Hand-over note after the customer visit

The customer is a small specialist maker of equipment for police and army bomb squads. It sells through dealers, who also do the repairs. It wants a wheeled and tracked bomb disposal robot with a seven-axis arm and a telescopic camera mast, so that nobody has to walk up to a suspect device. It expects to sell 100 a year.

**Arm.** It lifts 11 kg at full reach. The grip point must then be at least 1.2 m beyond the front of the running gear. The jaws open to 250 mm or more. The arm picks things off the floor ahead, and folds back over the body for the van.

**Travel.** 5 km/h on level tarmac, stairs of up to 35 degrees, and a turn on the spot on a landing 1.2 m wide.

**Size.** At most 850 mm wide, and 600 mm with the wheels off. The crew takes the wheels off at the scene, without tools. The running gear is at most 1.5 m long. The robot weighs at most 250 kg.

**View.** The customer's own 3 kg surveillance head goes on the mast, on two M5 screws 24 mm apart. They must rise to at least 1.5 m above the floor.

**Power.** 24 V, and two hours of mixed work on a charge.

**Tools.** Four firing circuits end on the arm. No single fault may fire one.

**Safety.** One button takes the power from every drive, and the arm must then stay where it is.

**Surroundings.** Outdoors in rain and mud, with 3 g knocks in the van.

**Service.** Dealers have hand tools and no special stock. Batteries, tyres and bearings must come from the ordinary trade.

**Cost.** Parts and assembly should stay near 40,000 euros, so that dealers can offer the robot to smaller squads.

## Design

## What stairs, landing and reach ask

At 35 degrees, step edges lie about 330 mm apart. To rest on three, the robot needs about 1 m on the ground, yet it must turn within 1.2 m. On stairs the wheels are off, which leaves 224 of the robot's 247 kg. Climbing with the payload then takes 235 × 9.81 × sin 35° = 1,320 N. The arm's worst case is 11 kg held level at full stretch.

## Long on the stairs, short on the landing

| Choice | Taken | Rejected |
|---|---|---|
| Stair gear | Short body, four hinged tracked flippers | Rigid tracks of the same 1.36 m length sweep 1.43 m |
| Flipper drives | One per pair, joined by a cross tube | Four would need six gear sets in four axle bores |
| Shoulder | Gears inside the joint | A linear actuator over 170° keeps cos 85° = 9% of its lever at the ends |
| Reducers | One own planetary set | Seven bought precision reducers work against the cost aim; the operator steers by camera |
| Batteries | Two 12 V, 35 Ah lead-acid | Lithium saves mass and costs more; it stays in reserve, should the robot weigh over 250 kg |

With a 356 mm wheelbase and flippers of 382 mm, 1,120 mm lies on the ground. Raised 62° in front and 68° behind, the flippers leave a swept circle of 1.05 m.

Each side has one track drive and one flipper drive, placed diagonally. Two track drives on one axle would leave no bore there for its flippers' drive. Each main track also drives its side's second wheel.

## One gear set, seven times

Module 1.5, sun 18, planets 27 and ring 72 give 5:1 a stage. The tracks use one stage; flippers and arm use two. At 700 N m each output planet pin takes 700 / (3 × 0.03375) = 6.9 kN. Half of that on an 18 mm tooth gives 3,460 / (18 × 1.5 × 0.31) = 413 MPa, so suns and planets are case-hardened.

## Eleven kilograms, 1.72 m from the shoulder

I budget 12, 11 and 14 kg for upper arm, forearm and last link, centred 0.35, 0.70 and 1.25 m out. With the payload: 9.81 × (4.2 + 7.7 + 17.5 + 18.9) = 474, say 475 N m.

| Axis | Needs | Has |
|---|---|---|
| Track, a side | 1,320 × 0.132 / 2, plus 15% = 100 N m | 110 N m for 15 minutes |
| Flipper pair | 440 N m for half the loaded robot without its wheels, 881 for all | 35 × 25 × 0.8 = 700, peak 900 |
| Torso | 475 plus 40 for the shoulder's offset, × sin 20° = 176 N m on a side slope | 200 N m |
| Shoulder | 475 N m | 660 N m, peak 850 |
| Elbow | 277 N m | 380 N m |
| Wrist pitch | 162 N m | 220 N m |
| Extension | About 580 N, estimated | 800 N |
| Roll | 11 kg, 150 mm off axis: 16 N m | 22 N m |
| Gripper | 108 N a jaw at friction 0.5 | 220 N |
| Mast stage | 8 kg: 78 N | 300 N |
| Pan | Under 1 N m | 3 N m |

Each arm joint turns on two 40 × 62 ball bearings between 12 mm yoke plates. The torso's taper rollers, 35 mm apart, take 475 N m plus about 40 for the shoulder's 68 mm offset: 515 / 0.035 = 14.7 kN each. Its shaft, 45 outside and 22 inside, sees 61 MPa. At the shoulder's 850 N m peak, two 12 mm fitted screws carry 850 / 0.074 = 11.5 kN each, or 102 MPa in shear.

If the far flipper bears all 900 N m, the end of the flippers' cross tube sees 900 / 0.218 × 0.094 = 388 N m. A tube of 25 × 4 mm would reach 320 MPa against a yield of 355, and a bent one could topple the robot on stairs. So it is 28 × 5 mm: 388,000 / 1,787 = 217 MPa. Welds of 3 mm on both faces of its flange see 388,000 / (2 × π × 14² × 2.1) = 150 MPa, and end 1 mm short of the screw heads. With the flippers fully raised, the front flange passes the drive camera at 4 mm and the microphone's windscreen at 2 mm; the rear tube stays 9 mm off the mast's splash plate.

## Wheels off by hand

Each wheel hangs on a 48 mm stub, and three pins drive it. A hand-turned spindle, locked by a sprung pin, only keeps it on. The flippers lift the robot meanwhile.

## Seeing and firing

Three square tubes with two 305 mm strokes carry the head. A single 610 mm stage with the same overlap would need an outer tube of at least 765 mm instead of 561.

Firing needs an arming key and the consent of two processors. The second holds the relays off for two minutes after the key is turned, then until the console's code arrives.

## What 100 a year allows

Only the tracks get moulds; 600 are needed yearly.

| Pieces | Material | Process and what it asks |
|---|---|---|
| Hull sides, deck, flipper and yoke plates | Aluminium 6061-T6 | Laser, then routed or bored; flat shapes |
| Belly, hatch, battery cover, brackets | Aluminium 5052-H32 | Laser and bend; inside radius above sheet thickness |
| Drums, sprockets, track wheels | 6061-T6 | Turned; notches and windows milled |
| Joint housings, gripper body, fingers, blocks | 6061-T6 | Milled; welded joints are bored afterwards |
| Arm and mast tubes | 6061-T6 | Sawn from extrusions |
| Suns, planets, gripper rack and pinions | 16MnCr5 | Cut, then case-hardened |
| Ring gears, carriers | 42CrMo4 | Bought at 30 HRC and cut as it is |
| Gear hubs, torso and roll shafts | C45 | Turned, zinc plated |
| Cross tubes | S355 | Sawn, welded |
| Journals, axles, spindles | Stainless 304 | Turned |
| Tracks | Natural rubber | Moulded over an aramid belt |
| Skids; slide and mast pads | HDPE; acetal | Milled; mostly turned |

Motors, actuators, bearings, seals, 13 × 5.00-6 wheels, cameras and radio are bought.

## Wires through turning joints

There are no hoses. The arm's harness rises through the torso shaft and crosses each joint on the left in a clamped loop; the joint motors sit on the right. It parts at two plugs on the upper arm, so the arm comes off without opening the hull. The slide has its own plug, and a coiled lead follows its stroke.

## Building it and getting back in

Hull, drives and flippers come first, then boards, deck, mast and arm. The arm's and the mast's harnesses are plugged in through the hatch and tail opening before these are shut. Batteries, main tracks and wheels follow. With wheels and sprocket covers off, a main track comes off once its idler is out.

## Check against the brief

| Target | Verdict |
|---|---|
| 11 kg at full reach | Met by the drives, with the front flippers on the floor. About their end wheels, arm and payload tip it with 475 − 48 × 9.81 × 0.23 = 367 N m; the other 210 kg hold it with over 210 × 9.81 × 0.382 = 787 |
| 1.2 m beyond running gear | Met: 1.37 m |
| Jaws 250 mm | Met: 289 mm |
| Floor to folded | Met: the shoulder sweeps 210°; with the upper arm 30° up and the forearm level, the wrist is 543 mm above the floor on wheels, and the last link reaches 776 mm; folded, upper arm and forearm lie above the body, and the last link stands upright |
| 5 km/h | Met on wheels: 88 rpm × π × 0.335 m = 5.6 km/h; 4.4 on tracks |
| 35° stairs | Torque met: 100 N m a side against 110 for 15 minutes and 160 at peak; balance to be tested |
| 1.2 m landing | Met: 1.05 m, arm folded and wheels off |
| 850 / 600 mm wide | Met: 735, and 512 over the stubs |
| Wheels off without tools | Met |
| 1.5 m long | Met: 1,362 mm |
| 250 kg | To be weighed; the parts add up to 247 kg, 10 of them for the sprockets' catalogue bearings, which leaves 3 kg for wiring and the missing stops |
| Head at 1.5 m | Met: 1.68 m on tracks, at two M5 threads 24 mm apart |
| 24 V, two hours | 24 V met; lead-acid yields about 70% of its 840 Wh in two hours, so 840 × 0.7 / 2 = 294 W at most; duration to be tested |
| Firing faults, rain, mud | To be tested; each single firing fault must first be worked through on the circuit |
| One stop button | Power met: it opens the main contactor; spring brakes, the torso's self-locking worm and self-locking screws are to hold the arm. Not shown for the arm's brakes, whose torque must still be specified: the shoulder's needs 475 / (24 × 100) = 0.20 N m at its motor, as two stages give 24:1 where the ring turns instead of the carrier |
| 3 g | Battery stops hold: sideways, 23 × 9.81 × 3 = 677 N pull four M4 screws with 677 × 27 / 6 / 4 = 762 N each, 87 MPa against 210 for soft stainless; the rest to be tested |
| Trade parts, hand tools | Met for batteries, tyres, and ball and roller bearings: the sprockets run on sealed 61832-2RS, 160 × 200 × 20, as thin-section ones would be a specialist's size. The 61832 would cut into 24 mm holes in the sprocket, so its holes are 17 mm and lie further out. Missed for the flippers' lined bushes: 145 × 150 × 20 isn't a stock size, and a catalogue one must still replace it; work with hand tools to be tested |
| 40,000 euros | Not costed; served by the shared gear set, lead-acid batteries, brushed motors and few moulds |

Trade-offs I accept, but for the missing stops and the extension's friction:

- With full payload ahead, the centre of gravity passes the front tyres. The controller halts the arm until the flippers are down.
- On tracks, 11 kg must stay within 0.7 m to the side. The controller halts the arm there, sooner on a slope, even with the wheels on.
- At a friction of 0.3 the extension would need its whole 800 N. The muddy pads' friction must be measured, and a stronger actuator chosen if it comes near that.
- Flippers, torso and shoulder have no stop lugs; encoders keep their range. If one fails, the torso could tear the firing wires or the shoulder crush the batteries, so these two need fixed stops. That need is missed. An overrunning flipper would hit the drive camera or the splash plate; whether it needs a stop too must be settled before release.
- Changing most boards means lifting the deck, with the mast on it.

The model that follows doesn't have these two stops, and they hold up release. Each must bear its drive's peak torque plus the loaded arm's pull, which on a slope reaches the torso too: 300 + 176 = 476 N m at the torso, 850 + 475 = 1,325 N m at the shoulder. Their places have to be worked out: the torso's must pass over camera and microphone, and the shoulder's must leave room for the harness that rises between the yoke plates. Still to be tested is the side limit on a slope.

design.py (build123d, millimetres) builds the pieces and their assembly, and ends with product, the parts list, where each made piece names the folder of its shop programs. Its other words: bodies: what moves as one, the first standing still; joins: how the copies of a body hold; joints: a tree, each at 0 in the pose drawn; stops: copies that meet at the end of a range; loops: pins that close a linkage; couples: gears, screws, belts and cables; order: each copy with the way it comes from, and how far; show: about six seconds of the product at work; yearly: how many are made in a year; spec: the ratings, loads, sizes and flows of such a product; drives: what moves each axis; tools: tool points with their payload; harnesses: wires and cables with their ends, holds and runs, cut to length; tolerances: datums, sizes and fits that matter, by piece. Part 1 of 6:

FILE: design.py
"""Wheeled and tracked bomb disposal robot with a seven-axis arm and a telescopic camera mast.

+x is the rear, -y the robot's left. Hull heights count from the axles.
"""

import math
from contextlib import contextmanager

from build123d import *


# ---- Pose, degrees
FLIPPER_DROP = 37  # below level
SHOULDER_ANGLE = 42  # above level, pointing back
SHOULDER_FOLDED, SHOULDER_SWEEP = 8, 210  # it stops short of the battery cover
ELBOW_ANGLE = 61  # from the upper arm's tube
WRIST_ANGLE = -7
ROLL_ANGLE = 100
GRIP_ANGLE = 7  # links, outward from straight ahead
GRIP_SHUT, GRIP_OPEN = -7, 82
FLIPPER_RISE = {"front": 62, "rear": 68}  # above level, until the cross tube nears the drive camera or the mast bracket

# ---- Screws and fits
CLEAR = {3: 3.4, 4: 4.5, 5: 5.5, 6: 6.6, 8: 9, 10: 11}
CAP_HEAD = {3: 5.5, 4: 7, 5: 8.5, 6: 10, 8: 13, 10: 16}
BUTTON_HEAD = {3: 5.7, 4: 7.6, 5: 9.5, 6: 10.5, 8: 14, 10: 17.5}
CAP_KEY = {3: 2.5, 4: 3, 5: 4, 6: 5, 8: 6, 10: 8}
SMALL_KEY = {3: 2, 4: 2.5, 5: 3, 6: 4, 8: 5, 10: 6}
SUNK_HEAD = 2.24  # ISO 10642, in diameters
PLAY = 0.04  # off a shaft or spigot that runs or slips
SEAT_GRIP, SHAFT_GRIP = 0.04, 0.02  # interference of a bearing in aluminium, and on its shaft
LEAD, BORE_LEAD = 0.5, 0.7  # lead-in chamfers
EDGE_BREAK = 0.3  # of a sawn end that a hand meets


def circle_of(d, count, start=0):
    """Points on a bolt circle."""
    turns = [math.radians(start + 360 * k / count) for k in range(count)]
    return [(d / 2 * math.cos(a), d / 2 * math.sin(a)) for a in turns]


def grid_of(xs, ys):
    return [(x, y) for x in xs for y in ys]


def both(v):
    return (-v, v)


def sleeve_of(bore, d, z0, z1, lead=LEAD):
    """The section of a plain ring. Sections of turned pieces are (diameter, z) or (diameter, z, chamfer)."""
    return [(bore, z0, lead), (d, z0, lead), (d, z1, lead), (bore, z1, lead)]


# ---- Planetary gear set of the track, flipper and arm drives: z from its middle toward the hub
MODULE, BACKLASH, GEAR_FACE = 1.5, 0.05, 18
SUN_TEETH, PLANET_TEETH, RING_TEETH = 18, 27, 72
STAGE = 1 + RING_TEETH / SUN_TEETH
PLANET_CIRCLE = MODULE * (SUN_TEETH + PLANET_TEETH)
PLANETS = circle_of(PLANET_CIRCLE, 3)
DRUM_D, DRUM_BORE, DRUM_HALF, RING_HALF = 140, 120, 40, 27
DRUM_SPIGOT = DRUM_BORE - 2 * PLAY
FIRST_FACE, OUTPUT_FACE, END_FLOAT = -8, 18, 0.3  # the carriers' faces toward their planets
CARRIER_D, PIN_SEAT, PIN_D, PLANET_BORE = 94, 15, 16, 18
SUN_HEX, HUB_HEX, HEX_PLAY, HEX_GRIP = 14, 32, 0.06, 0.03
KEY_W, KEY_H, KEY_L, KEY_FLOOR = 6, 6, 50, DRUM_BORE / 2 - 2  # DIN 6885-1; two, which stand 4 deep in the aluminium
KEYWAY_TO = KEY_FLOOR + KEY_H + 0.2
JOINT_BEARING, JOINT_SEAT = (40, 62, 12), 61.98  # 6908; its outer ring is pressed in
JOINT_SEAL = (48, 62, 7)
CAP_RING, RING_GROOVE = (58, 64.4, 1), 1.1
BEARING_Z, SLEEVE_Z, SEAL_Z, CAP_TOP = 29, 41, 42, 49
YOKE_IN, YOKE_T = 50, 12
YOKE_OUT = YOKE_IN + YOKE_T
HUB_D, HUB_PILOT, HUB_TOP, TRUNNION_TOP, HUB_CIRCLE = 86, 50, 72, 70, 68
HUB_SCREWS, HUB_DOWELS, DOWEL = circle_of(HUB_CIRCLE, 6, 30), circle_of(HUB_CIRCLE, 2), (10, 20)
MOTOR_SCREWS = [p for p in HUB_SCREWS if abs(p[0]) > 1]
CAP_SCREWS, CAP_SINK = circle_of(129, 12, 15), 4.4
CAP_GASKET_T, CAP_UNDER = 1, DRUM_HALF + 0.8  # squeezed 20% when the cap bottoms on the ring gear
SOCKET_DEPTH, SOCKET_PLAY, WASHER_T = 20, 0.18, 3
RING_BORE, SUN_BORE = MODULE * (RING_TEETH - 2), SUN_HEX + SOCKET_PLAY
RING_GEAR = [(RING_BORE, -RING_HALF), (DRUM_SPIGOT, -RING_HALF, LEAD), (DRUM_SPIGOT, RING_HALF, LEAD), (RING_BORE, RING_HALF)]
SUN_BLANK = sleeve_of(SUN_HEX, MODULE * (SUN_TEETH + 2), 0, GEAR_FACE, 0)
PLANET_TIP = MODULE * (PLANET_TEETH + 2)
PLANET_HOLE = [(PLANET_BORE + 2 * LEAD, GEAR_FACE), (PLANET_BORE, GEAR_FACE - LEAD), (PLANET_BORE, 2.5), (23, 2.5), (23, 0)]
PLANET_BLANK = [(PLANET_TIP, 0), (PLANET_TIP, GEAR_FACE), *PLANET_HOLE]
PIN_L, PIN_ROOT = 16, 0.5
PLANET_PIN = [(0, -18), (22, -18, LEAD), (22, -PIN_L), (PIN_D - PLAY, -PIN_L), (PIN_D - PLAY, 0), (PIN_SEAT + 0.04, 0), (PIN_SEAT + 0.04, 6.8, 0.3), (0, 6.8)]
FIRST_HEX = (-1, OUTPUT_FACE - END_FLOAT)
FIRST_CARRIER = [(0, FIRST_FACE), (CARRIER_D, FIRST_FACE, LEAD), (CARRIER_D, FIRST_HEX[0], LEAD), (16, FIRST_HEX[0]), (16, FIRST_HEX[1], LEAD),
                 (10 - PLAY, FIRST_HEX[1]), (10 - PLAY, 27, LEAD), (0, 27)]
OUTPUT_HEX = (YOKE_IN - 0.5, HUB_TOP)
OUTPUT_CARRIER = [(12, OUTPUT_FACE), (CARRIER_D, OUTPUT_FACE), (CARRIER_D, 26.5, LEAD), (46, 26.5), (46, BEARING_Z), (40, BEARING_Z),
                  (40, OUTPUT_HEX[0], LEAD), (36, OUTPUT_HEX[0]), (36, OUTPUT_HEX[1], 1), (0, OUTPUT_HEX[1]), (0, 30), (12, 30)]
END_CAP = [(56, RING_HALF), (DRUM_SPIGOT, RING_HALF, LEAD), (DRUM_SPIGOT, CAP_UNDER), (DRUM_D - 0.4, CAP_UNDER),
           (DRUM_D - 0.4, CAP_TOP, 0.3), (62, CAP_TOP, LEAD), (62, SLEEVE_Z + RING_GROOVE), (CAP_RING[1], SLEEVE_Z + RING_GROOVE), (CAP_RING[1], SLEEVE_Z),
           (JOINT_SEAT, SLEEVE_Z), (JOINT_SEAT, BEARING_Z), (56, BEARING_Z)]
SEAL_SLEEVE = sleeve_of(40 + PLAY, 48, SLEEVE_Z, YOKE_IN)
OUTPUT_HUB = [(HUB_HEX - 0.1, YOKE_IN, LEAD), (HUB_PILOT - PLAY, YOKE_IN, LEAD), (HUB_PILOT - PLAY, YOKE_OUT), (HUB_D, YOKE_OUT), (HUB_D, HUB_TOP, 1),
              (HUB_HEX - 0.1, HUB_TOP)]
MOTOR_PILOT, MOTOR_PILOT_L, MOTOR_TAPPED = 32, 3, 20
THRUST_BORE, THRUST_FACE, THRUST_GRIP, THRUST_L = 17, 23, 0.06, 6.9  # its face bears within the roots of the sun's teeth
THRUST_RING = [(THRUST_BORE, -THRUST_L), (MOTOR_PILOT + THRUST_GRIP, -THRUST_L, LEAD), (MOTOR_PILOT + THRUST_GRIP, -0.5), (THRUST_FACE, -0.5), (THRUST_FACE, 0), (THRUST_BORE, 0, 0.3)]
TRUNNION = [(20, RING_HALF), (40 - PLAY, RING_HALF, 1), (40 - PLAY, SLEEVE_Z), (48, SLEEVE_Z, LEAD), (48, YOKE_IN), (HUB_PILOT - PLAY, YOKE_IN, LEAD),
            (HUB_PILOT - PLAY, YOKE_OUT), (HUB_D, YOKE_OUT), (HUB_D, TRUNNION_TOP, LEAD), (MOTOR_PILOT, TRUNNION_TOP, LEAD),
            (MOTOR_PILOT, TRUNNION_TOP - MOTOR_PILOT_L - 1), (20, TRUNNION_TOP - MOTOR_PILOT_L - 1, LEAD)]
WORM_BOX, WORM_OFFSET, HEAVY_WORM_OFFSET, WORM_Z, BRAKE_L = (76, 72, 46), 34, 40, 30, 16  # centres: 40 where it gives 35 N m
CAN_BANDS, CRANK_HEX, RELEASE_LEVER = (22, 70), (6, 8), (3, 20, 10)  # the bands' places from the motor's flange
FLAT_BOX_T, FLAT_BOX_SEAT, FLAT_WORM_Z = 30, 21, 13  # at the shoulder, where the flipper passes: a spur stage brings the motor inboard
ARM_CAN, FLIPPER_CAN, SHOULDER_CAN = (56, WORM_OFFSET, WORM_Z, 44, 150), (76, HEAVY_WORM_OFFSET, 40, 44, 146), (56, HEAVY_WORM_OFFSET, 3.5, 72, 196)  # diameter, offset, z, from, to
TRACK_BOX, TRACK_MOTOR_D, TRACK_MOTOR_Z, TRACK_REACH = (76, 76, 71), 88, 46, 208

# ---- Hull and deck
WHEELBASE, HULL_HALF, SIDE_T, BELLY_T, BELLY_R = 356, 102, 10, 6, 10
HULL_IN = HULL_HALF - SIDE_T
NOSE, TAIL, KEEL, CHIN, DECK_UNDER, DECK_T = -320, 300, -95, 74, 112, 12
GASKET_T, GASKET_GAP, FOAM_T, FOAM_GAP, FOAM_W = 1.5, 1.2, 3, 2, 6  # rubber is squeezed 20%, foam 33%
HULL_TOP = DECK_UNDER
DECK_SEAL, DECK_REBATE = (TAIL - NOSE - 21, 2 * HULL_IN - 5), 9  # the deck bears on the rim, which is faced after welding, outside its gasket's rebate
HULL_LINE = [(NOSE, HULL_TOP), (NOSE, 0), (NOSE + CHIN, KEEL), (TAIL - CHIN, KEEL), (TAIL, 0), (TAIL, HULL_TOP)]
DECK_TOP = DECK_UNDER + DECK_T
DECK_SCREW_X = [-304 + 84 * k for k in range(8)]
DECK_SCREWS = grid_of(DECK_SCREW_X, both(HULL_HALF - SIDE_T / 2))
NOSE_PLATE, NOSE_PLATE_Z, RECEIVER, RECEIVER_H = (116, 92, 6), 56, 58, 36
NOSE_SCREWS = [p for p in grid_of((-48, 0, 48), (-38, 0, 38)) if p != (0, 0)]
HITCH_D, HITCH_Z, HITCH_TIP, HITCH_BEND, HITCH_GRIP, CLIP_WIRE, CLIP_L = 10, 22, 37, 12, 24, 2, 41
HITCH_COLLAR, CLIP_X = (14, 2), (RECEIVER + CLIP_WIRE) / 2 + 0.4
NOSE_BLANKS = grid_of(both(76), (-10, 28))  # screws shut these threads for attachments
BATTERY, BATTERY_X, BATTERY_POSTS, BATTERY_POST_X = (272, 97, 138), 8, grid_of(both(18.5), [70]), 140
BATTERY_Y = BATTERY[1] / 2
STRAP, STRAPS_Z = (16, 0.8), (28, 96)
FUSE_BOLTS, LEAD_BOLTS = (grid_of(both(BATTERY_Y + y), [z]) for y, z in BATTERY_POSTS)
LUG_T, LEAD_ANGLES = 2, (60, 70)  # the leads leave their posts upward and to the right
HATCH, HATCH_T, HATCH_L, HATCH_W, HATCH_LIP = (244, 150), 4, 292, 192, 26
HATCH_SCREWS = grid_of([BATTERY_X + x for x in (-112, 0, 112)], both(85))
TAIL_OPENING, TAIL_COVER, TAIL_COVER_Z, TAIL_SCREWS = (156, 40), (184, 74, 6), 74, grid_of((-80, 0, 80), both(31))
BATTERY_Z, DECK_TAPPED = DECK_TOP + HATCH_T, DECK_TOP - 9.2
COVER_T, COVER_X, COVER_SKIRT, BATTERY_PAD, BATTERY_PAD_Y = 3, (-142, 158), 140, (240, 28, 6), 78
COVER_R, COVER_FOOT, COVER_ARCH = 4, DECK_TOP + 4, (176, COVER_SKIRT, 258)  # the back wall's arch opens into the mast bracket: width, foot, top
PAD_Z = BATTERY_Z + BATTERY[2] - 2  # the latches draw the two foam pads onto the batteries
COVER_TOP = PAD_Z + BATTERY_PAD[2] + COVER_T
LATCH_SCREWS, KEEPER_SCREWS = grid_of(both(14), [160]), grid_of(both(7), [DECK_TOP - DECK_T / 2])
SIDE_STOP, SIDE_STOP_SCREWS = (68, 4, 15), grid_of(both(20), [DECK_TOP - DECK_T / 2])  # length, wall on the deck's edge, height over the deck
SIDE_STOP_X = [sum(DECK_SCREW_X[k:k + 2]) / 2 for k in (2, 4)]  # between the deck's screws
DRIVE_CAMERA_AT, MICROPHONE_AT = (-284, 77), (-262, -72)  # clear of the raised front flippers' cross tube and its flanges

# ---- Flippers and tracks: z outward from the robot's middle; on a flipper x outward, y up
GEARS_Z = HULL_HALF + RING_HALF
BOSS = [(DRUM_BORE, -RING_HALF), (132, -RING_HALF), (132, 5 - RING_HALF), (DRUM_D, 5 - RING_HALF), (DRUM_D, DRUM_HALF, LEAD), (DRUM_BORE, DRUM_HALF, BORE_LEAD)]
PLATE_IN, PLATE_T = 104, 12
PLATE_OUT = PLATE_IN + PLATE_T
DRUM_SEAT, DRUM_RUN, DRUM_FLANGE = 160, 150, 124
DRUM_END = GEARS_Z + YOKE_OUT
SPROCKET_BEARING, SPROCKET_BEARING_Z = (DRUM_SEAT, 200, 20), (128, DRUM_END - 20)  # 61832
# The drum's two lined bushes run on stainless sleeves on the boss, behind a wiper
DRUM_BUSH, DRUM_BUSH_Z, DRUM_WIPER = (145, DRUM_RUN, 20), (108, 148), (144, 153, 4)
JOURNAL, JOURNAL_Z = sleeve_of(DRUM_D - 0.08, DRUM_BUSH[0] - 0.12, 0, 26), (HULL_HALF, 142)
FLIPPER_DRUM = [(DRUM_WIPER[1], PLATE_IN, LEAD), (DRUM_SEAT - 0.3, PLATE_IN, LEAD), (DRUM_SEAT - 0.3, PLATE_OUT), (210, PLATE_OUT), (210, DRUM_FLANGE, LEAD),
                (168, DRUM_FLANGE), (168, SPROCKET_BEARING_Z[0]), (DRUM_SEAT - PLAY, SPROCKET_BEARING_Z[0]), (DRUM_SEAT - PLAY, DRUM_END, LEAD),
                (HUB_PILOT, DRUM_END, LEAD), (HUB_PILOT, DRUM_END - YOKE_T), (DRUM_RUN, DRUM_END - YOKE_T), (DRUM_RUN, DRUM_BUSH_Z[0], LEAD),
                (DRUM_WIPER[1], DRUM_BUSH_Z[0])]
DRUM_SCREWS, RETAINER_SCREWS, RETAINER = circle_of(180, 8, 22.5), circle_of(132, 4, 45), (112, 168, 3)
SPROCKET_R, SPROCKET_TEETH, SPROCKET_IN, SPROCKET_OUT, NOTCH_R = 128, 16, 125, 216, 10
SPROCKET_SEAT = SPROCKET_BEARING[1] - 2 * SEAT_GRIP
DISC_D, DISC_T = 264, 8  # the cover guides the main track's edge, and stays below the roots of its cleats
GUIDE_FLANGE_BORE, GUIDE_FLANGE_Z, LUG_PLAY = 246, (120.5, 124.5), 1  # this flange does so for the flipper's track
SPROCKET = [(SPROCKET_SEAT, SPROCKET_IN, LEAD), (GUIDE_FLANGE_BORE, SPROCKET_IN), (GUIDE_FLANGE_BORE, GUIDE_FLANGE_Z[0], LEAD), (DISC_D, GUIDE_FLANGE_Z[0], LEAD),
            (DISC_D, GUIDE_FLANGE_Z[1], 1.5), (2 * SPROCKET_R, GUIDE_FLANGE_Z[1]), (2 * SPROCKET_R, SPROCKET_OUT, LEAD), (SPROCKET_SEAT, SPROCKET_OUT, 1),
            (SPROCKET_SEAT, SPROCKET_BEARING_Z[1]), (192, SPROCKET_BEARING_Z[1]), (192, SPROCKET_BEARING_Z[0] + SPROCKET_BEARING[2]),
            (SPROCKET_SEAT, SPROCKET_BEARING_Z[0] + SPROCKET_BEARING[2])]
SPROCKET_SCREWS, SPROCKET_HOLES = circle_of(218, 8), circle_of(226, SPROCKET_TEETH, 180 / SPROCKET_TEETH)
DISC_OUT = SPROCKET_OUT + DISC_T
TRACK_HUB_TOP = SPROCKET_OUT - GEARS_Z
TRACK_HUB = [(HUB_HEX, YOKE_IN, LEAD), (48, YOKE_IN, LEAD), (48, 65), (HUB_D, 65, LEAD), (HUB_D, TRACK_HUB_TOP, LEAD), (44, TRACK_HUB_TOP), (44, HUB_TOP), (HUB_HEX, HUB_TOP)]
TRACK_W, BELT_T, CLEAT_H, CLEAT_L, LUG_R, LUG_W = 44, 6, 10, 28, 9, 20
CORD_AT, CORD_T, CORD_HOLE = 4, 1.2, 9  # the aramid belt within each track, from the running face
TRACK_PITCH, TRACK_LUGS, LOWER_RUN = math.tau * (SPROCKET_R + CORD_AT) / SPROCKET_TEETH, 31, 7  # along the cords; pitches between the two sprockets' lowest notches
LOWEST_NOTCH = math.degrees((LOWER_RUN * TRACK_PITCH - WHEELBASE) / 2 / (SPROCKET_R + CORD_AT)) - 90
SPROCKET_PHASE = math.remainder(LOWEST_NOTCH + FLIPPER_DROP, 360 / SPROCKET_TEETH)  # against its flipper
FLIPPER_TRACK_Z, MAIN_TRACK_Z = 147, 193.5  # the tracks' middle planes
SPROCKET_RIB = (FLIPPER_TRACK_Z + LUG_W / 2 + LUG_PLAY, MAIN_TRACK_Z - LUG_W / 2 - LUG_PLAY)  # unnotched: the lugs of both tracks bear on it
END_WHEEL_R, END_WHEEL_HALF, ROLLER_R, IDLER_R = 105, 25, 33, 30
END_WHEEL_AT = (382, END_WHEEL_R - SPROCKET_R)
ROLLERS_AT = [(x, ROLLER_R - SPROCKET_R) for x in (138, 250)]
IDLER_AT, MAIN_IDLER_AT, CROSS_TUBE_AT = (194, 31.3), (0, 73.3), (204, -78)  # the idlers stand where a new track is taut
END_WHEEL = [(38, -END_WHEEL_HALF, LEAD), (2 * END_WHEEL_R, -END_WHEEL_HALF, 1.5), (2 * END_WHEEL_R, -12), (90, -12), (90, 12), (2 * END_WHEEL_R, 12),
             (2 * END_WHEEL_R, END_WHEEL_HALF, 1.5), (54, END_WHEEL_HALF, LEAD), (54, 19), (38, 19)]
WHEEL_RECESS, WINDOWS, WINDOW, WINDOW_R = (60, 186, 6), 7, [(74, -10), (91, -12), (91, 12), (74, 10)], 3.5
ROLLER = [(28, -25, LEAD), (2 * ROLLER_R, -25, 1), (2 * ROLLER_R, -12), (46, -12), (46, 12), (2 * ROLLER_R, 12), (2 * ROLLER_R, 23, 1), (33, 23), (33, 13), (28, 13)]
IDLER = [(28, -27, LEAD), (92, -27, 1), (92, -24), (2 * IDLER_R, -TRACK_W / 2), (2 * IDLER_R, TRACK_W / 2), (92, 24), (92, 27, 1),
         (33, 27, LEAD), (33, 13), (28, 13)]  # its flared flanges centre the track
AXLE_FOOT = PLATE_OUT - FLIPPER_TRACK_Z
ROLLER_BUSH, END_BUSH, ROLLER_WASHER = (20, 28, 40), (30, 38, 50), (10.5, 30, 2.5)
# A flanged axle is clamped by an M10 screw and a T-nut. An idler's nut slides in a slot, pushed by a jack screw: 17 of track to take up, 7 to slacken
NUT_D, NUT_FLATS, NUT_FLANGE, NUT_FLANGE_T, NUT_PLAY = 18, 15, 28, 3, 0.3
AXLE_FLANGE, AXLE_COLLAR, AXLE_L = 44, 4.9, 45.5
SLOT_TRAVEL, SLOT_MIDDLE, JACK_L, JACK_SINK = 17, -3.5, 35, 5  # the slot's middle lies below the idler; the jack screw's depth under the axle's flange
ROLLER_AXLE = [(NUT_D + 0.1, 0), (AXLE_FLANGE, 0, LEAD), (AXLE_FLANGE, 3, LEAD), (27, 3), (27, AXLE_COLLAR), (20 - PLAY, AXLE_COLLAR), (20 - PLAY, AXLE_L, LEAD),
               (10.5, AXLE_L), (10.5, 2.5), (NUT_D + 0.1, 2.5)]
AXLE_NUT = [(0, -PLATE_T), (NUT_FLANGE, -PLATE_T, LEAD), (NUT_FLANGE, NUT_FLANGE_T - PLATE_T), (NUT_D, NUT_FLANGE_T - PLATE_T), (NUT_D, 2, LEAD), (0, 2)]
END_AXLE = [(0, 0.5 - PLATE_T), (20 - PLAY, 0.5 - PLATE_T, LEAD), (20 - PLAY, 0), (30 - PLAY, 0, LEAD), (30 - PLAY, 50.6), (52, 50.6), (52, 58, 1.5), (0, 58)]
POST, POST_WINDOW, POST_SCREWS, POST_SEAT = (50, 80, MAIN_TRACK_Z + AXLE_FOOT - HULL_HALF), (56, 43), grid_of(both(17), both(33)), 51
POST_AT = (MAIN_IDLER_AT[0], MAIN_IDLER_AT[1] + SLOT_MIDDLE)
SKID_T, SKID_SCREWS, SKID_WASHER = 35, grid_of(both(15), [-78]), (8.4, 24, 2)
SKID_Z = MAIN_TRACK_Z - SKID_T / 2
SKID_LINE = [(-34, -64), (-84, -108), (-62, -127.5), (62, -127.5), (84, -108), (34, -64)]
SKID_FLOOR, SKID_GUIDE, SKID_MOUTH = -118.5, (90, LUG_W + 2 * LUG_PLAY), 30  # the lugs of the ground run pass through a groove with flared ends
SKID_POST = [(9, HULL_HALF, LEAD), (28, HULL_HALF, LEAD), (28, SKID_Z, LEAD), (16, SKID_Z), (16, SKID_Z + SKID_T, LEAD), (9, SKID_Z + SKID_T)]
CROSS_TUBE = (18, 28, 2 * PLATE_IN - 6)
CROSS_FLANGE, CROSS_SCREWS = sleeve_of(28.3, 56, 0, 10), circle_of(46, 4, 45)
TREAD_R = END_WHEEL_R + BELT_T + CLEAT_H
AXLE_HEIGHT = TREAD_R + END_WHEEL_AT[0] * math.sin(math.radians(FLIPPER_DROP)) - END_WHEEL_AT[1] * math.cos(math.radians(FLIPPER_DROP))

# ---- Quick-release wheels: 13 x 5.00-6, four bolts on 4 inches; hub and spindle come off with the wheel, which leaves 448 over the sprockets
TYRE_D, TYRE_W, TYRE_Z, KNOB_H, KNOBS, BEAD_D, RIM_D, RIM_HALF = 335, 130, 302.5, 8, 22, 152.4, 178, 49
SPINDLE_D, HUB_FLANGE, HUB_NOSE, HUB_END, KNOB_END, RELEASE_Z, RELEASE_D = 28, 300, 44, 330, 344, 320, 7
DRIVE_PIN, DRIVE_PINS, RIM_SCREWS, KNOB_FLUTES = (12, 20), circle_of(96, 3), circle_of(101.6, 4, 45), circle_of(HUB_NOSE + 8, 6)
# The spindle's nut is a stub axle: the hub hangs on it, and the spindle only keeps it there
STUB_D, STUB_END, STUB_SEAT, STUB_SCREWS, SPINDLE_M, STUB_TAPPED = 48, DISC_OUT + 32, 16, circle_of(34, 6), 12, 20
SPINDLE_TIP = STUB_END - 15
SPINDLE_NUT = [(0, DISC_OUT - 6), (STUB_SEAT - PLAY, DISC_OUT - 6, LEAD), (STUB_SEAT - PLAY, DISC_OUT), (STUB_D - 0.1, DISC_OUT), (STUB_D - 0.1, STUB_END, 3), (0, STUB_END)]
SPINDLE = [(0, SPINDLE_TIP), (SPINDLE_M, SPINDLE_TIP, 1), (SPINDLE_M, STUB_END + 4), (SPINDLE_D - 0.2, STUB_END + 4, 1), (SPINDLE_D - 0.2, HUB_END),
           (HUB_NOSE, HUB_END, LEAD), (HUB_NOSE, KNOB_END, 1), (0, KNOB_END)]
WHEEL_HUB = [(SPINDLE_D, STUB_END + 1), (STUB_D, STUB_END + 1), (STUB_D, DISC_OUT, 1),
             (122, DISC_OUT, 1), (122, DISC_OUT + 12), (72, DISC_OUT + 12), (72, HUB_FLANGE - 12), (122, HUB_FLANGE - 12), (122, HUB_FLANGE, LEAD),
             (HUB_NOSE, HUB_FLANGE), (HUB_NOSE, HUB_END, 1), (SPINDLE_D, HUB_END, LEAD)]

# ---- Torso
TORSO_X, COLUMN_D, COLUMN_TOP, COLUMN_PILOT = -262, 104, 176, 84
TORSO_BEARING, TORSO_BEARING_Z, TORSO_SEAL = (45, 75, 20), (113, 148), (55, 75, 8)  # 32009
COLUMN_SEAT = TORSO_BEARING[1] - SEAT_GRIP
COLUMN = [(COLUMN_SEAT, DECK_UNDER, LEAD), (COLUMN_PILOT - 0.3, DECK_UNDER, LEAD), (COLUMN_PILOT - 0.3, DECK_TOP), (COLUMN_D, DECK_TOP), (COLUMN_D, COLUMN_TOP, 1.5),
          (COLUMN_SEAT, COLUMN_TOP, LEAD), (COLUMN_SEAT, 148), (68, 148), (68, 133), (COLUMN_SEAT, 133)]
COLUMN_SCREWS, BLOCK_SCREWS = circle_of(94, 6, 30), circle_of(76, 6)
BLOCK_Z, BLOCK, BLOCK_BORE, BLOCK_SIDE_X = 185, (100, 2 * YOKE_IN, 20), 40, (-37, 0, 37)
LOCK_NUT, LOCK_PITCH, TORSO_HEX = (45, 65, 10), 1.5, (70, 101)  # KM9
TORSO_BORE = 22  # the harness fills less than half of it
TORSO_SHAFT = [(TORSO_BORE, TORSO_HEX[0]), (36, TORSO_HEX[0], 1), (36, TORSO_HEX[1]), (45, TORSO_HEX[1], 1), (45, 116), (45 + SHAFT_GRIP, 117), (45 + SHAFT_GRIP, 168),
               (55, 168, LEAD), (55, 177), (96, 177, LEAD), (96, BLOCK_Z), (BLOCK_BORE - PLAY, BLOCK_Z), (BLOCK_BORE - PLAY, BLOCK_Z + 4, LEAD), (TORSO_BORE, BLOCK_Z + 4)]
SLEW_Z, SLEW_OFFSET, SLEW_REACH, SLEW_SCREWS = (54, 100), 52, 232, [(64, -26), (64, 26), (92, 0), (10, 72)]

# ---- Arm: on each link x runs along it and z to the robot's left
SHOULDER_AT = (-68, 278)  # from the torso's axis
ELBOW_AT, FOREARM = (420, 130), 356
ARM_TUBE, ARM_WALL, LUG_END, UPPER_OFFSET = 80, 5, 85, 14
END_BLOCK, END_BLOCK_BORE, END_BLOCK_SCREWS = 70, 54, grid_of((20, 54), both(23))
END_WEB, END_WAY, END_WAY_D = (54, 58), (37, 0), 18  # the harness leaves the upper arm between those screws
UPPER_BLOCK_X, FORE_BLOCK_X, YOKE_R = 380, 212, 48
SHOULDER_FEET = [(x - SHOULDER_AT[0], BLOCK_Z + BLOCK[2] / 2 - SHOULDER_AT[1]) for x in BLOCK_SIDE_X]
ELBOW_BLOCK = (UPPER_BLOCK_X - ELBOW_AT[0], UPPER_OFFSET - ELBOW_AT[1])
ELBOW_FEET = [(ELBOW_BLOCK[0] + x, ELBOW_BLOCK[1] + y) for x, y in END_BLOCK_SCREWS]
ELBOW_WAY = (ELBOW_BLOCK[0] + END_WAY[0], ELBOW_BLOCK[1])
WRIST_FEET = [(FORE_BLOCK_X + x - FOREARM, y) for x, y in END_BLOCK_SCREWS]
FITTED_FEET = SHOULDER_FEET[::2]  # ISO 7379 screws take the shoulder's torque in shear
FITTED_D = 12  # shoulder diameter, h8
FITTED_L = 20  # shoulder length, +0.25 / 0
FITTED_M = 10  # thread, major diameter
FITTED_PITCH = 1.5  # thread pitch
FITTED_B = 16  # thread length below the shoulder, neck included
FITTED_NECK = 7.91  # neck diameter between thread and shoulder
FITTED_NECKW = 3  # neck length, without thread
FITTED_RELIEF = 2  # grinding relief under the head, where the shoulder doesn't guide
FITTED_HEAD = 18  # head diameter
FITTED_K = 8  # head height
FITTED_HEX = 6  # hexagon socket, across flats
FITTED_SOCKET = 4.9  # socket depth
SHOULDER_YOKE = [(0, 0, YOKE_R), (4, -62, -10), (20, -89, 5), (114, -89, 5), (109, -45, 10)]  # x, y, radius
ELBOW_YOKE = [(0, 0, YOKE_R), *((ELBOW_BLOCK[0] + x, ELBOW_BLOCK[1] - ARM_TUBE / 2 + 6, 6) for x in (6, END_BLOCK - 6))]
WRIST_YOKE = [(0, 0, YOKE_R), (-138, 34, 6), (-138, -34, 6)]
SHOULDER_MOTOR, ELBOW_MOTOR, WRIST_MOTOR = 20, -100, 170  # the way each motor points on its yoke
REST, REST_X, REST_FOOT, REST_SCREWS, REST_PAD_T = (14, 52, 38), 182, (52, 7), grid_of([-33], both(15)), 3
FIRING_BOX, FIRING_X, FIRING_LID_T, FIRING_FLOOR = (116, 88, 48), 148, 3, 4
FIRING_SCREWS, FIRING_LID_SCREWS, POSTS = grid_of(both(30), [0]), grid_of(both(52), both(38)), grid_of((-36, -17, 2, 21), both(20))
POST_SHOULDER, POST_WASHER, POST_STUD = 9, (6.2, 14, 1.5), 12  # a moulded shoulder and a washer keep stud and nut off the lid

# ---- Extension and roll, along the last link
HOUSING, HOUSING_WALL, FLANGE_T, HOUSING_END = 100, 4, 6, 436
HOUSING_START = LUG_END + FLANGE_T
SLIDE, SLIDE_WALL, SLIDE_START, STROKE, PAD_PLAY = 80, 4, 118, 150, 0.3
PAD_T, SLIDE_PADS_X, GUIDE_PAD, GUIDE_SCREWS_X = (HOUSING - SLIDE) / 2 - HOUSING_WALL - PAD_PLAY, (134, 233), (32, 40), (406, 422)  # they bear 130 apart at full stroke
SLIDE_PAD = [(0, -3.8), (12.08, -3.8, LEAD), (12.08, 0), (30, 0), (30, PAD_T, LEAD), (0, PAD_T)]
NOSE_BLOCK, NOSE_START, NOSE_END, SLIDE_SCREWS = 104, 411, 470, [(429, -26)]
ROLL_BEARING = (45, 58, 7)  # 6809
ROLL_SEAT = ROLL_BEARING[1] - SEAT_GRIP / 2
ROLL_SPACER = sleeve_of(45.2, 50, NOSE_START - 3, NOSE_START, 0.3)  # keeps the lock nut off the bearing's seal and outer ring
NOSE_COVER, NOSE_COVER_SCREWS, NOSE_PORT = (28, 88, 3), grid_of(both(9), both(39)), 12  # over the ports through which the roll shaft is greased
NOSE_MIDDLE = (HOUSING_END + NOSE_END) / 2
WIPER_T, DRAIN_D, SLIDE_FLUTE, SLIDE_FLUTES = 5, 7, (124, 5, 0.6), grid_of([356], both(23))
MOUNT, MOUNT_X, MOUNT_SCREWS, MOUNT_SINK = (150, 64, 45), 195, grid_of(both(65), (-21, 0, 21)), 9
MOUNT_SEAT, MOUNT_THREADS = (-22, 0), circle_of(56, 2, 30)
FLANGE_X, FLANGE_PILOT, FLANGE_SCREWS = 484, 40, grid_of(both(16), both(25))  # the gripper comes off from the front
ROLL_START, ROLL_PIN_X, ROLL_THREAD = 318, 327, 397
ROLL_SHAFT = [(12, ROLL_START, LEAD), (20 - PLAY, ROLL_START, LEAD), (20 - PLAY, 372), (42, 372, LEAD), (42, ROLL_THREAD), (45, ROLL_THREAD, 1),
              (45, NOSE_START + 1.5), (45 + SHAFT_GRIP, NOSE_START + 2), (45 + SHAFT_GRIP, NOSE_END),
              (49, NOSE_END), (49, FLANGE_X - 6), (80, FLANGE_X - 6, LEAD), (80, FLANGE_X, LEAD), (FLANGE_PILOT - PLAY, FLANGE_X),
              (FLANGE_PILOT - PLAY, FLANGE_X + 2.5, LEAD), (34, FLANGE_X + 2.5), (34, 380), (0, 380), (0, 340), (12, 340)]
ROLL_PLATE_X, ROLL_PLATE_T, ROLL_POSTS, ROLL_SCREWS, SLIP_RING_X = 303, 6, grid_of(both(28), both(28)), circle_of(40, 4), 339
LUG, LUG_SCREWS, LUG_X, ACTUATOR_SIDE, ACTUATOR_HIGH = (16, 32, 31), both(10), (150, 453), 13, 73  # it lies behind the housing
ACTUATOR_TUBE, ACTUATOR_ROD, ACTUATOR_BOX = 26, 16, (34, 34, 46)
MAST_CAN, EXTENSION_CAN, CAN_Z = (38, 62), (42, 66), 24  # the actuators' motors: diameter, length
CAMERA, CAMERA_BORE, CAMERA_BACK, CAMERA_SCREWS, LAMP_SCREW_Z = (48, 48, 86), 30, 60, both(19.5), -16
ARM_CAMERA_AT, LAMP_D = (450, -28), 42  # flat on the nose block, beside the actuator

# ---- Gripper: y is the way it opens
GRIP_BODY, GRIP_POCKET, GRIP_LID_T = (68, 152, 60), (119, 40, 56), 6
GRIP_FRONT = FLANGE_X + GRIP_BODY[0]
GRIP_FLOOR = GRIP_FRONT - GRIP_POCKET[2]
# A lead screw draws a double rack between the fingers' pinions. Along the rack, z counts from the tooth that faces the pivots when the links point ahead
GRIP_TEETH, GRIP_BACKLASH, RACK_HALF, RACK_Z, RACK_T = 18, 0.1, 18, (-26, 6.4), GRIP_POCKET[1] - 0.2
GRIP_R, RACK_PITCH = MODULE * GRIP_TEETH / 2, math.pi * MODULE
RACK_GAPS = [(k + 0.5) * RACK_PITCH for k in range(-6, 2)]
GRIP_SCREW, GRIP_LEAD, GRIP_NUT, GRIP_NUT_Z, GRIP_THRUST = 12, 2, (18, 24), (-26, -6, -2), (10, 24, 4)
# The nut's flange draws the rack for closing, and pushes it through a circlip DIN 472 25 x 1.2 for spreading
CIRCLIP_BORE, CIRCLIP_GROOVE, CIRCLIP_SLOT, CIRCLIP_T = 25, 26.2, 1.3, 1.2
CIRCLIP_BACK, CIRCLIP_LUG, CIRCLIP_GAP, CIRCLIP_HOLE = 2.7, 4.5, 5.2, 2
# A needle bearing at each end takes the screw's thrust: at the lid for closing, in a recess of the floor for opening
GRIP_RECESS, GRIP_BUSH, GRIP_FLOAT, GRIP_COLLAR, COLLAR_PITCH = (35, 5), (10, 13, 4), 0.1, (26, 24, 3), 0.75
GRIP_SEAT_X, GRIP_COLLAR_Z = GRIP_FLOOR - GRIP_RECESS[1], GRIP_THRUST[2] + GRIP_FLOAT - GRIP_RECESS[1]
GRIP_PIVOT = (FLANGE_X + 42, RACK_HALF + GRIP_R)
LINK_STEP, LINK_L, LINK_W, LINK_T, LINK_Z, LINK_HEX, LINK_BORE = (-24, 32), 130, 19, 6, 30.2, 12, 8
GRIP_LID_SCREWS, GRIP_MOTOR_SCREWS = grid_of(both(68), both(22)), circle_of(26, 4, 45)
GRIP_TIP = MODULE * (GRIP_TEETH + 2)
GRIP_D, GRIP_SEAT, GRIP_PIN, GRIP_PIN_Z, LINK_WASHER = 16, 18, (6, 22), 14, (5.3, 15, 1.2)
GRIP_PINION = [(GRIP_D, -19.8, LEAD), (23, -19.8, LEAD), (23, -GEAR_FACE / 2), (GRIP_TIP, -GEAR_FACE / 2), (GRIP_TIP, GEAR_FACE / 2), (23, GEAR_FACE / 2),
               (23, 19.8, LEAD), (GRIP_D, 19.8, LEAD)]
GRIP_SHAFT = [(0, -36), (GRIP_D - PLAY, -36, LEAD), (GRIP_D - PLAY, 36, LEAD), (0, 36)]
FINGER_W, JAW_FACE, JAW_PAD, JAW_X, WAFFLE, WAFFLE_HOLE = 32, -10.5, (44, 32, 5), 120, 7.5, 4
FINGER_ROOT = [(0, 0, 10), (14, -5, 5), (10, 16, 5), (*LINK_STEP, 10)]
FINGER_LINE = [(10, -10), (32, -10), (64, 12), (96, JAW_FACE), (144, JAW_FACE), (144, 4), (102, 4), (70, 28), (56, 28), (12, 21), (2, 27), (10, 12)]
FINGER_RIDGES, VEE_PAD = [113 + 8 * k for k in range(4)], (26, 30, 3)
FINGER_RIB_W, FINGER_WEB_W = 18, 10  # the ridges stand on a rib, and a web joins the vee to the root
FINGER_RELIEFS = [(FINGER_RIB_W, [(88, 18), (110, -2), (154, -2), (154, 18)]), (FINGER_WEB_W, [(0, 25), (36, 13), (62, 32), (0, 32)])]
JAW_GAP = 2 * (GRIP_PIVOT[1] + LINK_L * math.sin(math.radians(GRIP_ANGLE)) + JAW_FACE - JAW_PAD[2])
FINGER_TIP = GRIP_PIVOT[0] + LINK_L * math.cos(math.radians(GRIP_ANGLE)) + FINGER_LINE[4][0]
DEVICE, DEVICE_AT, DEVICE_TILT, DEVICE_TAPE, DEVICE_ROUND = (184, 124), (755, 0, -36.5), 32, 2, 14
DEVICE_EDGE_STRIP, DEVICE_SIDE_STRIP, DEVICE_TIMER = (130, 22, -8), (96, 30, -14, -20), (104, 22, 10)

# ---- Mast and radio
MAST_AT, MAST_WALL, MAST_STROKE, MAST_FOOT_T, TUBE_PLAY = (245, -34), 2, 305, 10, 0.4
MAST_TUBES = [(55, DECK_TOP, 685), (45, 185, 715), (35, 205, 836)]  # side, foot, top
MAST_PADS_IN, MAST_PADS_OUT = [(665,), (670,), ()], [(), (205, 340), (225, 345)]
MAST_PAD = [(0, -1.9), (10.08, -1.9, 0.3), (10.08, 0), (20, 0), (20, 3 - PAD_PLAY, 0.3), (0, 3 - PAD_PLAY)]
BRACKET_X, BRACKET_HALF, BRACKET_TOP, BRACKET_T = (160, TAIL), 80, 290, 3
BRACKET_SCREWS, BRACKET_LIP, LEG_SCREWS = grid_of((176, 262), both(93)), 26, grid_of((176, 230, 284), [272])
BRACKET_TAPPED, BRACKET_WASHER = DECK_TOP - 8.5, (5.3, 10, 1)  # these threads lie over the deck gasket's rebate
SHELF_X, SHELF_Y, SHELF_T, SHELF_TOP, SHELF_SCREWS = (201, 355), (-92, 70), 6, 380, grid_of([208], (-66, 62)) + grid_of([291], (-50, 62))
SHELF_Z = BRACKET_TOP + SHELF_T
COLLAR, MAST_ACTUATOR_Y = (68, 136, 30), 48
MAST_ACTUATOR_L = MAST_TUBES[0][2] - SHELF_Z
UPPER_ACTUATOR_Z = SHELF_Z + 40
TOP_PLATE, TOP_PLATE_Z, PAN_SCREWS = (70, 124, 16), 825, circle_of(22, 4, 45)
PUSH_ROD = (7, 16, TOP_PLATE_Z - UPPER_ACTUATOR_Z - MAST_ACTUATOR_L)
PAN_Z, PAN_YOKE, PAN_BASE, PAN_WALL = 842, (54, 54, 106), 20, 10
HEAD_SCREWS, HEAD_SOCKET_AT, HEAD_SOCKET_L = grid_of(both(12), [86]), (22, 48), 18  # for the tilting surveillance head, an accessory that is not fitted
RADIO, RADIO_Z, RADIO_WALL, RADIO_LID_T = (100, 180, 160), 270, 4, 3
RADIO_X = SHELF_X[1] + RADIO[0] / 2
RADIO_SCREWS, RADIO_LID_SCREWS, AERIALS = grid_of(both(20), (330, 368)), grid_of(both(26), both(42)), grid_of([-22], (-64, 0, 64))
RADIO_BOSS, RADIO_CAP = 10, FOAM_GAP + RADIO_LID_T  # lid and floor bottom on the set's bosses, and squeeze their gaskets onto the box
SPEAKER, SPEAKER_AT, SPEAKER_TILT, SPEAKER_SCREWS = (96, 96, 56), (156, 272), 40, grid_of([24], (-25, -5))
STOP_AT, KEY_AT, CHARGER_AT, CHARGER_FUSE_AT = (180, 48), (180, -48), (234, 198), (204, 198)
ARMING_AT, SPEAKER_WAY = (180, 0), (186, 214)
SPLASH_TOP, SPLASH_SCREWS = 232, grid_of((-60, 0, 60), [DECK_TOP - DECK_T / 2])  # shuts the bracket against the rear tracks' spray
# The pack's plug pair lies on the right leg, inboard of the flipper; its leads pass notches in that leg and in the splash plate
PACK_PLUG, PACK_PLUG_LAP, PACK_PLUG_AT, PACK_POLES = (64, 46, 20), 20, (250, 241), both(11)  # SB120 housings
PACK_PLUG_SCREWS, PACK_PLUG_SEAT, LEG_NOTCH, SPLASH_NOTCH = grid_of((18, 39), [0]), 10, (30, 44), (64, 26)
CLINCH_HOLE = 6.4

# ---- Boards and cable ways
TRAY_Z, TRAY_T, TRAY_X, TRAY_LIP, TRAY_NECK = 51, 3, (-157, 285), 26, 68
TRAY_SCREWS, TRAY_POST_AT = grid_of((115, 270), [TRAY_Z + 19]), (-125, -5.5)
BOARD_T, BOARD_Z = 1.6, TRAY_Z + TRAY_T + 6
BOARDS = {"Motor board": (130, 92), "Traction board": (96, 78), "Controller board": (150, 88)}
BOARD_SCREWS = {name: grid_of(both(w / 2 - 5), both(h / 2 - 5)) for name, (w, h) in BOARDS.items()}
SOCKETS = {  # each one's legend, then the nets of its pins
    "Motor board": {"J1": "SUPPLY GND +24V", "J2": "BUS CANH CANL GND", **{f"J{n + 2}": f"MOTOR{n} M{n}A GND M{n}B POS{n} +5V BRAKE{n}" for n in range(1, 7)}},
    "Traction board": {"J1": "PLUS +24V", "J2": "BUS CANH CANL GND", "J3": "MINUS GND", "J4": "BRAKE BRAKE_24V BRAKE +5V GND E1A E1B", "J5": "MOTOR M1A", "J6": "MOTOR M1B"},
    "Controller board": {
        "J1": "SUPPLY GND +24V", "J2": "BUS CANH CANL GND", "J3": "DECK +12V GND VIDEO1 GND MIC GND", "J4": "ARM +12V GND VIDEO2 GND +12V_AUX ARM_LAMP",
        "J5": "MAST +12V GND VIDEO3 GND +12V_AUX MAST_LAMP +12V_AUX GND SERVO", "J6": "FIRING F1P F2P F3P F4P GND F1N F2N F3N F4N GND",
        "J7": "RADIO +12V GND VIDEO GND RADIO_TX RADIO_RX MIC VOICE", "J8": "SPEAKER SPEAKER GND", "J9": "KEY FIRE_24V KEYED"},
}
GAP_PAD, BRIDGE_Y = (76, 16, 7.5), 14  # squeezed 20% under the board, it leads the traction bridges' heat into the tray
BOARD_PLACES = [("Motor board", -87, -22, 0), ("Motor board", 40, 0, 90), ("Traction board", 140, -43, 0), ("Traction board", 140, 43, 0), ("Controller board", 238, 0, 90)]
WAY_D, FRONT_WAY, POWER_WAYS, SIGNAL_WAY, SHELF_WAY = 24, (-200, -68), grid_of([176], (-43, 0, 43)), (200, -21), (314, MAST_AT[1])
DECK_WAYS, TRIPLE_WAYS = [FRONT_WAY, *POWER_WAYS, SIGNAL_WAY], circle_of(11, 3)
FIRING_WAY_Z, HOUSING_WAY_X, PAN_WAY_Z, PAN_WAY_D = 34, 104, 746, 12
GLAND_M, GLAND_L, GLAND_NUT = 20, 22, (24, 3)
# The arm's wiring parts at two plugs on the upper arm, and the slide's at one in the housing's wall. Along a socket, z counts from the face that its flange lies on
LARGE_SHELL, SMALL_SHELL, SHELL_PLAY, SHELL_L, SHELL_GRIP = 32, 16, 0.5, 16, 7
SOCKET_L, SOCKET_FLANGE_T, FLANGE_SOCKET_PITCH = 12, 2.5, {LARGE_SHELL: 34, SMALL_SHELL: 20}
PLUG_REACH, PLUG_HIGH = {LARGE_SHELL: 30, SMALL_SHELL: 24}, 32  # where the cable leaves an angled plug
ARM_PLUGS, ELBOW_LEAD_AT = {"Arm": ((122, -14), LARGE_SHELL), "Firing": ((108, 22), SMALL_SHELL)}, (330, 0)
CONTACTOR_AT, FUSE_BLOCK_AT, GEAR_SCREWS_X = (252, 55), (254, 14), both(38)
# Screws of the cable tie mounts, in the coordinates of the face that carries them
DECK_TIES, HULL_TIES = [(-152, 24)], grid_of((-165, -20, 80), [80])
SHOULDER_TIE, WRIST_TIE, HOUSING_TIES = (82, -62), (-66, 12), [(112, -34), (232, -42)]
TOP_PLATE_TIE, SLIDE_TIE = (30, 8), (151, -25)
TIE_REACH, TIE_HIGH = 12, 6


# ================================================================ Sketches and features that many pieces share
UP = (Align.CENTER, Align.CENTER, Align.MIN)

DOWN = (Align.CENTER, Align.CENTER, Align.MAX)
CUT = Mode.SUBTRACT


def level(z):
    return Plane.XY.offset(z)


def corners_of(points):
    """(radius, z) round a turned section, with its chamfers."""
    plain, out = [Vector(p[0] / 2, p[1]) for p in points], []
    for k, p in enumerate(points):
        here, beside = plain[k], (plain[k - 1], plain[(k + 1) % len(plain)])
        out += [here + (q - here).normalized() * p[2] for q in beside] if any(p[2:]) else [here]
    return [(v.X, v.Y) for v in out]


def polygon(points, at=Plane.XY):
    with BuildSketch(at) as sketch:
        with BuildLine():
            Polyline(*points, close=True)
        make_face()
    return sketch.sketch


def section(points):
    return polygon(corners_of(points), Plane.XZ)


def wrap(circles):
    """A band anticlockwise round circles (x, y, r; r < 0 presses it in): centre, r, and the angles at which it meets and leaves each."""
    normals = []
    for (x0, y0, r0), (x1, y1, r1) in zip(circles, circles[1:] + circles[:1]):
        normals.append(math.atan2(y1 - y0, x1 - x0) - math.acos((r0 - r1) / math.hypot(x1 - x0, y1 - y0)))
    return [(Vector(x, y), r, a, a + (b - a) % math.copysign(math.tau, r)) for (x, y, r), a, b in zip(circles, normals[-1:] + normals, normals)]


def polar(r, angle):
    return Vector(r * math.cos(angle), r * math.sin(angle))


def outline(circles, grow=0, at=Plane.XY):
    """The face inside such a band."""
    arcs = [[c + polar(r + grow, t) for t in (a, (a + b) / 2, b)] for c, r, a, b in wrap(circles)]
    with BuildSketch(at) as sketch:
        with BuildLine():
            for arc, following in zip(arcs, arcs[1:] + arcs[:1]):
                ThreePointArc(*arc)
                Line(arc[2], following[0])
        make_face()
    return sketch.sketch


def bends_of(line, t, r):
    """The bends of a sheet that lies left of a line: centre, signed radius on the line's side, and the normal's angle before and after."""
    points, out = [Vector(p) for p in line], []
    for p, q, s in zip(points, points[1:], points[2:]):
        a, b = (math.atan2(v.Y, v.X) for v in (q - p, s - q))
        turn = (b - a + math.pi) % math.tau - math.pi
        radius, normal = r + t if turn > 0 else -r, a - math.pi / 2
        out.append((q - polar(radius * math.tan(turn / 2), a) - polar(radius, normal), radius, normal, normal + turn))
    return out


def folded(line, t, r, at):
    """The section of that sheet."""
    bends = bends_of(line, t, r)
    with BuildSketch(at) as sketch:
        with BuildLine():
            ends = [(Vector(line[0]) - polar(s, bends[0][2]), Vector(line[-1]) - polar(s, bends[-1][3])) for s in (0, t)]
            for s, (here, last) in zip((0, t), ends):
                for c, radius, a, b in bends:
                    arc = [c + polar(radius - s, angle) for angle in (a, (a + b) / 2, b)]
                    Line(here, arc[0])
                    ThreePointArc(*arc)
                    here = arc[2]
                Line(here, last)
            for p, q in zip(*ends):
                Line(p, q)
        make_face()
    return sketch.sketch


def teeth(count, backlash=BACKLASH, inside=False, at=Plane.XY):
    """20 degree involute teeth, one on +x. inside: the room within a ring gear."""
    pitch, pressure = MODULE * count / 2, math.radians(20)
    base = pitch * math.cos(pressure)
    root, tip = (pitch - MODULE, pitch + 1.25 * MODULE) if inside else (pitch - 1.25 * MODULE, pitch + MODULE)
    thick = math.pi * MODULE / 2 + (backlash if inside else -backlash)

    def half(r):
        angle = math.acos(min(base / r, 1))
        return thick / 2 / pitch + math.tan(pressure) - pressure - math.tan(angle) + angle

    low = max(base, root)
    with BuildSketch(at) as sketch:
        edges = []
        for k in range(count):
            middle, step = math.tau * k / count, math.tau / count
            for side in (-1, 1):
                flank = [polar(r, middle + side * half(r)) for r in (low, 0.6 * low + 0.4 * tip, tip)]
                edges.append(Edge.make_three_point_arc(*flank))
                if low > root:
                    edges.append(Edge.make_line(polar(root, middle + side * half(root)), flank[0]))
            edges.append(Edge.make_three_point_arc(*(polar(tip, middle + s * half(tip)) for s in (-1, 0, 1))))
            edges.append(Edge.make_three_point_arc(*(polar(root, middle + a) for a in (half(root), step / 2, step - half(root)))))
        make_face(edges)
    return sketch.sketch


def hexagon(flats, z, within=0):
    """A hexagon with corners toward x; within: what lies between it and that diameter."""
    with BuildSketch(level(z)) as sketch:
        if within:
            Circle(within / 2)
        RegularPolygon(flats / 2, 6, major_radius=False, mode=CUT if within else Mode.ADD)
    return sketch.sketch


def panel(w, h, r=0, at=Plane.XY, centre=(0, 0)):
    with BuildSketch(at) as sketch:
        with Locations(centre):
            RectangleRounded(w, h, r) if r else Rectangle(w, h)
    return sketch.sketch


def drill(points, d, z0, z1, at=Plane.XY):
    """Holes in the piece that is being built, from z0 to z1 along the plane's normal."""
    with Locations(*(at.location * Pos(x, y, min(z0, z1)) for x, y in points)):
        Cylinder(d / 2, abs(z1 - z0), align=UP, mode=CUT)


def countersink(points, m, head, tip, at=Plane.XY):
    """Holes for ISO 10642 screws whose heads lie at z = head."""
    drill(points, CLEAR[m], head, tip, at)
    r = SUNK_HEAD * m / 2
    with Locations(*(at.location * Pos(x, y, head) * Rot(180 * (tip < head), 0, 0) for x, y in points)):
        Cone(r, m / 2, r - m / 2, align=UP, mode=CUT)


def walls(side):
    """The four outer faces of a square tube along x: x along it, z outward. The first is the left one."""
    return [Plane(Rot(90 * k, 0, 0) * Pos(0, 0, side / 2)) for k in range(4)]


def mast_walls(side):
    """The same for an upright tube: y up. The first faces left, the second the rear."""
    return [Plane(Rot(0, 0, 90 * k) * Plane.XZ.offset(side / 2).location) for k in range(4)]


def shifted(points, x, y, angle=0):
    turned_points = (Vector(p).rotate(Axis.Z, angle) for p in points)
    return [(x + p.X, y + p.Y) for p in turned_points]


CENTRE = [(0, 0)]


def turned(points):
    """A piece that is its section and nothing more."""
    with BuildPart() as piece:
        revolve(section(points), Axis.Z)
    return piece.part


def tube(side, wall, start, end, at=Plane.YZ):
    with BuildPart() as piece:
        with BuildSketch(at.offset(start)):
            Rectangle(side, side)
            Rectangle(side - 2 * wall, side - 2 * wall, mode=CUT)
        extrude(amount=end - start)
    return piece.part


# ================================================================ Gear set
def make_ring_key():
    with BuildPart() as key:
        with BuildSketch(Plane.YZ.offset(KEY_FLOOR)):
            SlotOverall(KEY_L, KEY_W, rotation=90)
        extrude(amount=KEY_H)
    return key.part


def make_ring_gear():
    key = make_ring_key()
    with BuildPart() as ring:
        revolve(section([(0, -RING_HALF), *RING_GEAR[1:3], (0, RING_HALF)]), Axis.Z)
        extrude(teeth(RING_TEETH, inside=True, at=level(-RING_HALF)), 2 * RING_HALF, dir=(0, 0, 1), mode=CUT)
        with PolarLocations(0, 2):
            add(key, mode=CUT)
    return ring.part


def make_sun_gear():
    with BuildPart() as sun:
        extrude(teeth(SUN_TEETH), GEAR_FACE)
        extrude(hexagon(SUN_BORE, 0), GEAR_FACE, mode=CUT)
    return sun.part


def make_planet_gear():
    with BuildPart() as planet:
        extrude(teeth(PLANET_TEETH), GEAR_FACE)
        revolve(section([(0, 0), (0, GEAR_FACE), *PLANET_HOLE]), Axis.Z, mode=CUT)
    return planet.part


def make_planet_pin():
    return turned(PLANET_PIN)


def make_first_carrier():
    with BuildPart() as carrier:
        revolve(section(FIRST_CARRIER), Axis.Z)
        extrude(hexagon(SUN_BORE - HEX_PLAY, FIRST_HEX[0], 20), FIRST_HEX[1] - FIRST_HEX[0], mode=CUT)
        drill(PLANETS, PIN_SEAT, FIRST_FACE, FIRST_HEX[0])
    return carrier.part


def make_output_carrier():
    """Its planets' pins are cut from the solid."""
    with BuildPart() as carrier:
        revolve(section(OUTPUT_CARRIER), Axis.Z)
        extrude(hexagon(HUB_HEX, OUTPUT_HEX[0], 44), OUTPUT_HEX[1] - OUTPUT_HEX[0], mode=CUT)
        with Locations(*((x, y, OUTPUT_FACE) for x, y in PLANETS)):
            Cylinder((PIN_D - PLAY) / 2, PIN_L, align=DOWN)
        fillet(carrier.edges(Select.LAST).filter_by(GeomType.CIRCLE).group_by(Axis.Z)[-1], PIN_ROOT)
        drill(CENTRE, 10, OUTPUT_HEX[1] - 23, OUTPUT_HEX[1])
    return carrier.part


def make_end_cap():
    with BuildPart() as cap:
        revolve(section(END_CAP), Axis.Z)
        drill(CAP_SCREWS, CLEAR[4], DRUM_HALF, CAP_TOP)
        drill(CAP_SCREWS, 8, CAP_TOP - CAP_SINK, CAP_TOP)
    return cap.part


def make_cap_gasket():
    """It covers the end of the keyway too."""
    with BuildPart() as gasket:
        Cylinder(DRUM_D / 2 - LEAD, CAP_GASKET_T, align=UP)
        drill(CENTRE, DRUM_BORE, 0, CAP_GASKET_T)
        drill(CAP_SCREWS, 4.2, 0, CAP_GASKET_T)
    return gasket.part


def make_seal_sleeve():
    return turned(SEAL_SLEEVE)


def make_output_hub():
    with BuildPart() as hub:
        revolve(section(OUTPUT_HUB), Axis.Z)
        extrude(hexagon(HUB_HEX - HEX_GRIP, YOKE_IN), HUB_TOP - YOKE_IN, mode=CUT)
        drill(HUB_SCREWS, CLEAR[8], YOKE_OUT, HUB_TOP)
        drill(HUB_DOWELS, DOWEL[0], YOKE_OUT, HUB_TOP)
    return hub.part


def make_track_hub():
    with BuildPart() as hub:
        revolve(section(TRACK_HUB), Axis.Z)
        extrude(hexagon(HUB_HEX + HEX_PLAY, YOKE_IN), HUB_TOP - YOKE_IN, mode=CUT)
        drill(HUB_SCREWS, 8, YOKE_OUT, TRACK_HUB_TOP)
    return hub.part


def make_hub_washer():
    with BuildPart() as washer:
        Cylinder(21, WASHER_T, align=UP)
        drill(CENTRE, CLEAR[10], 0, WASHER_T)
    return washer.part
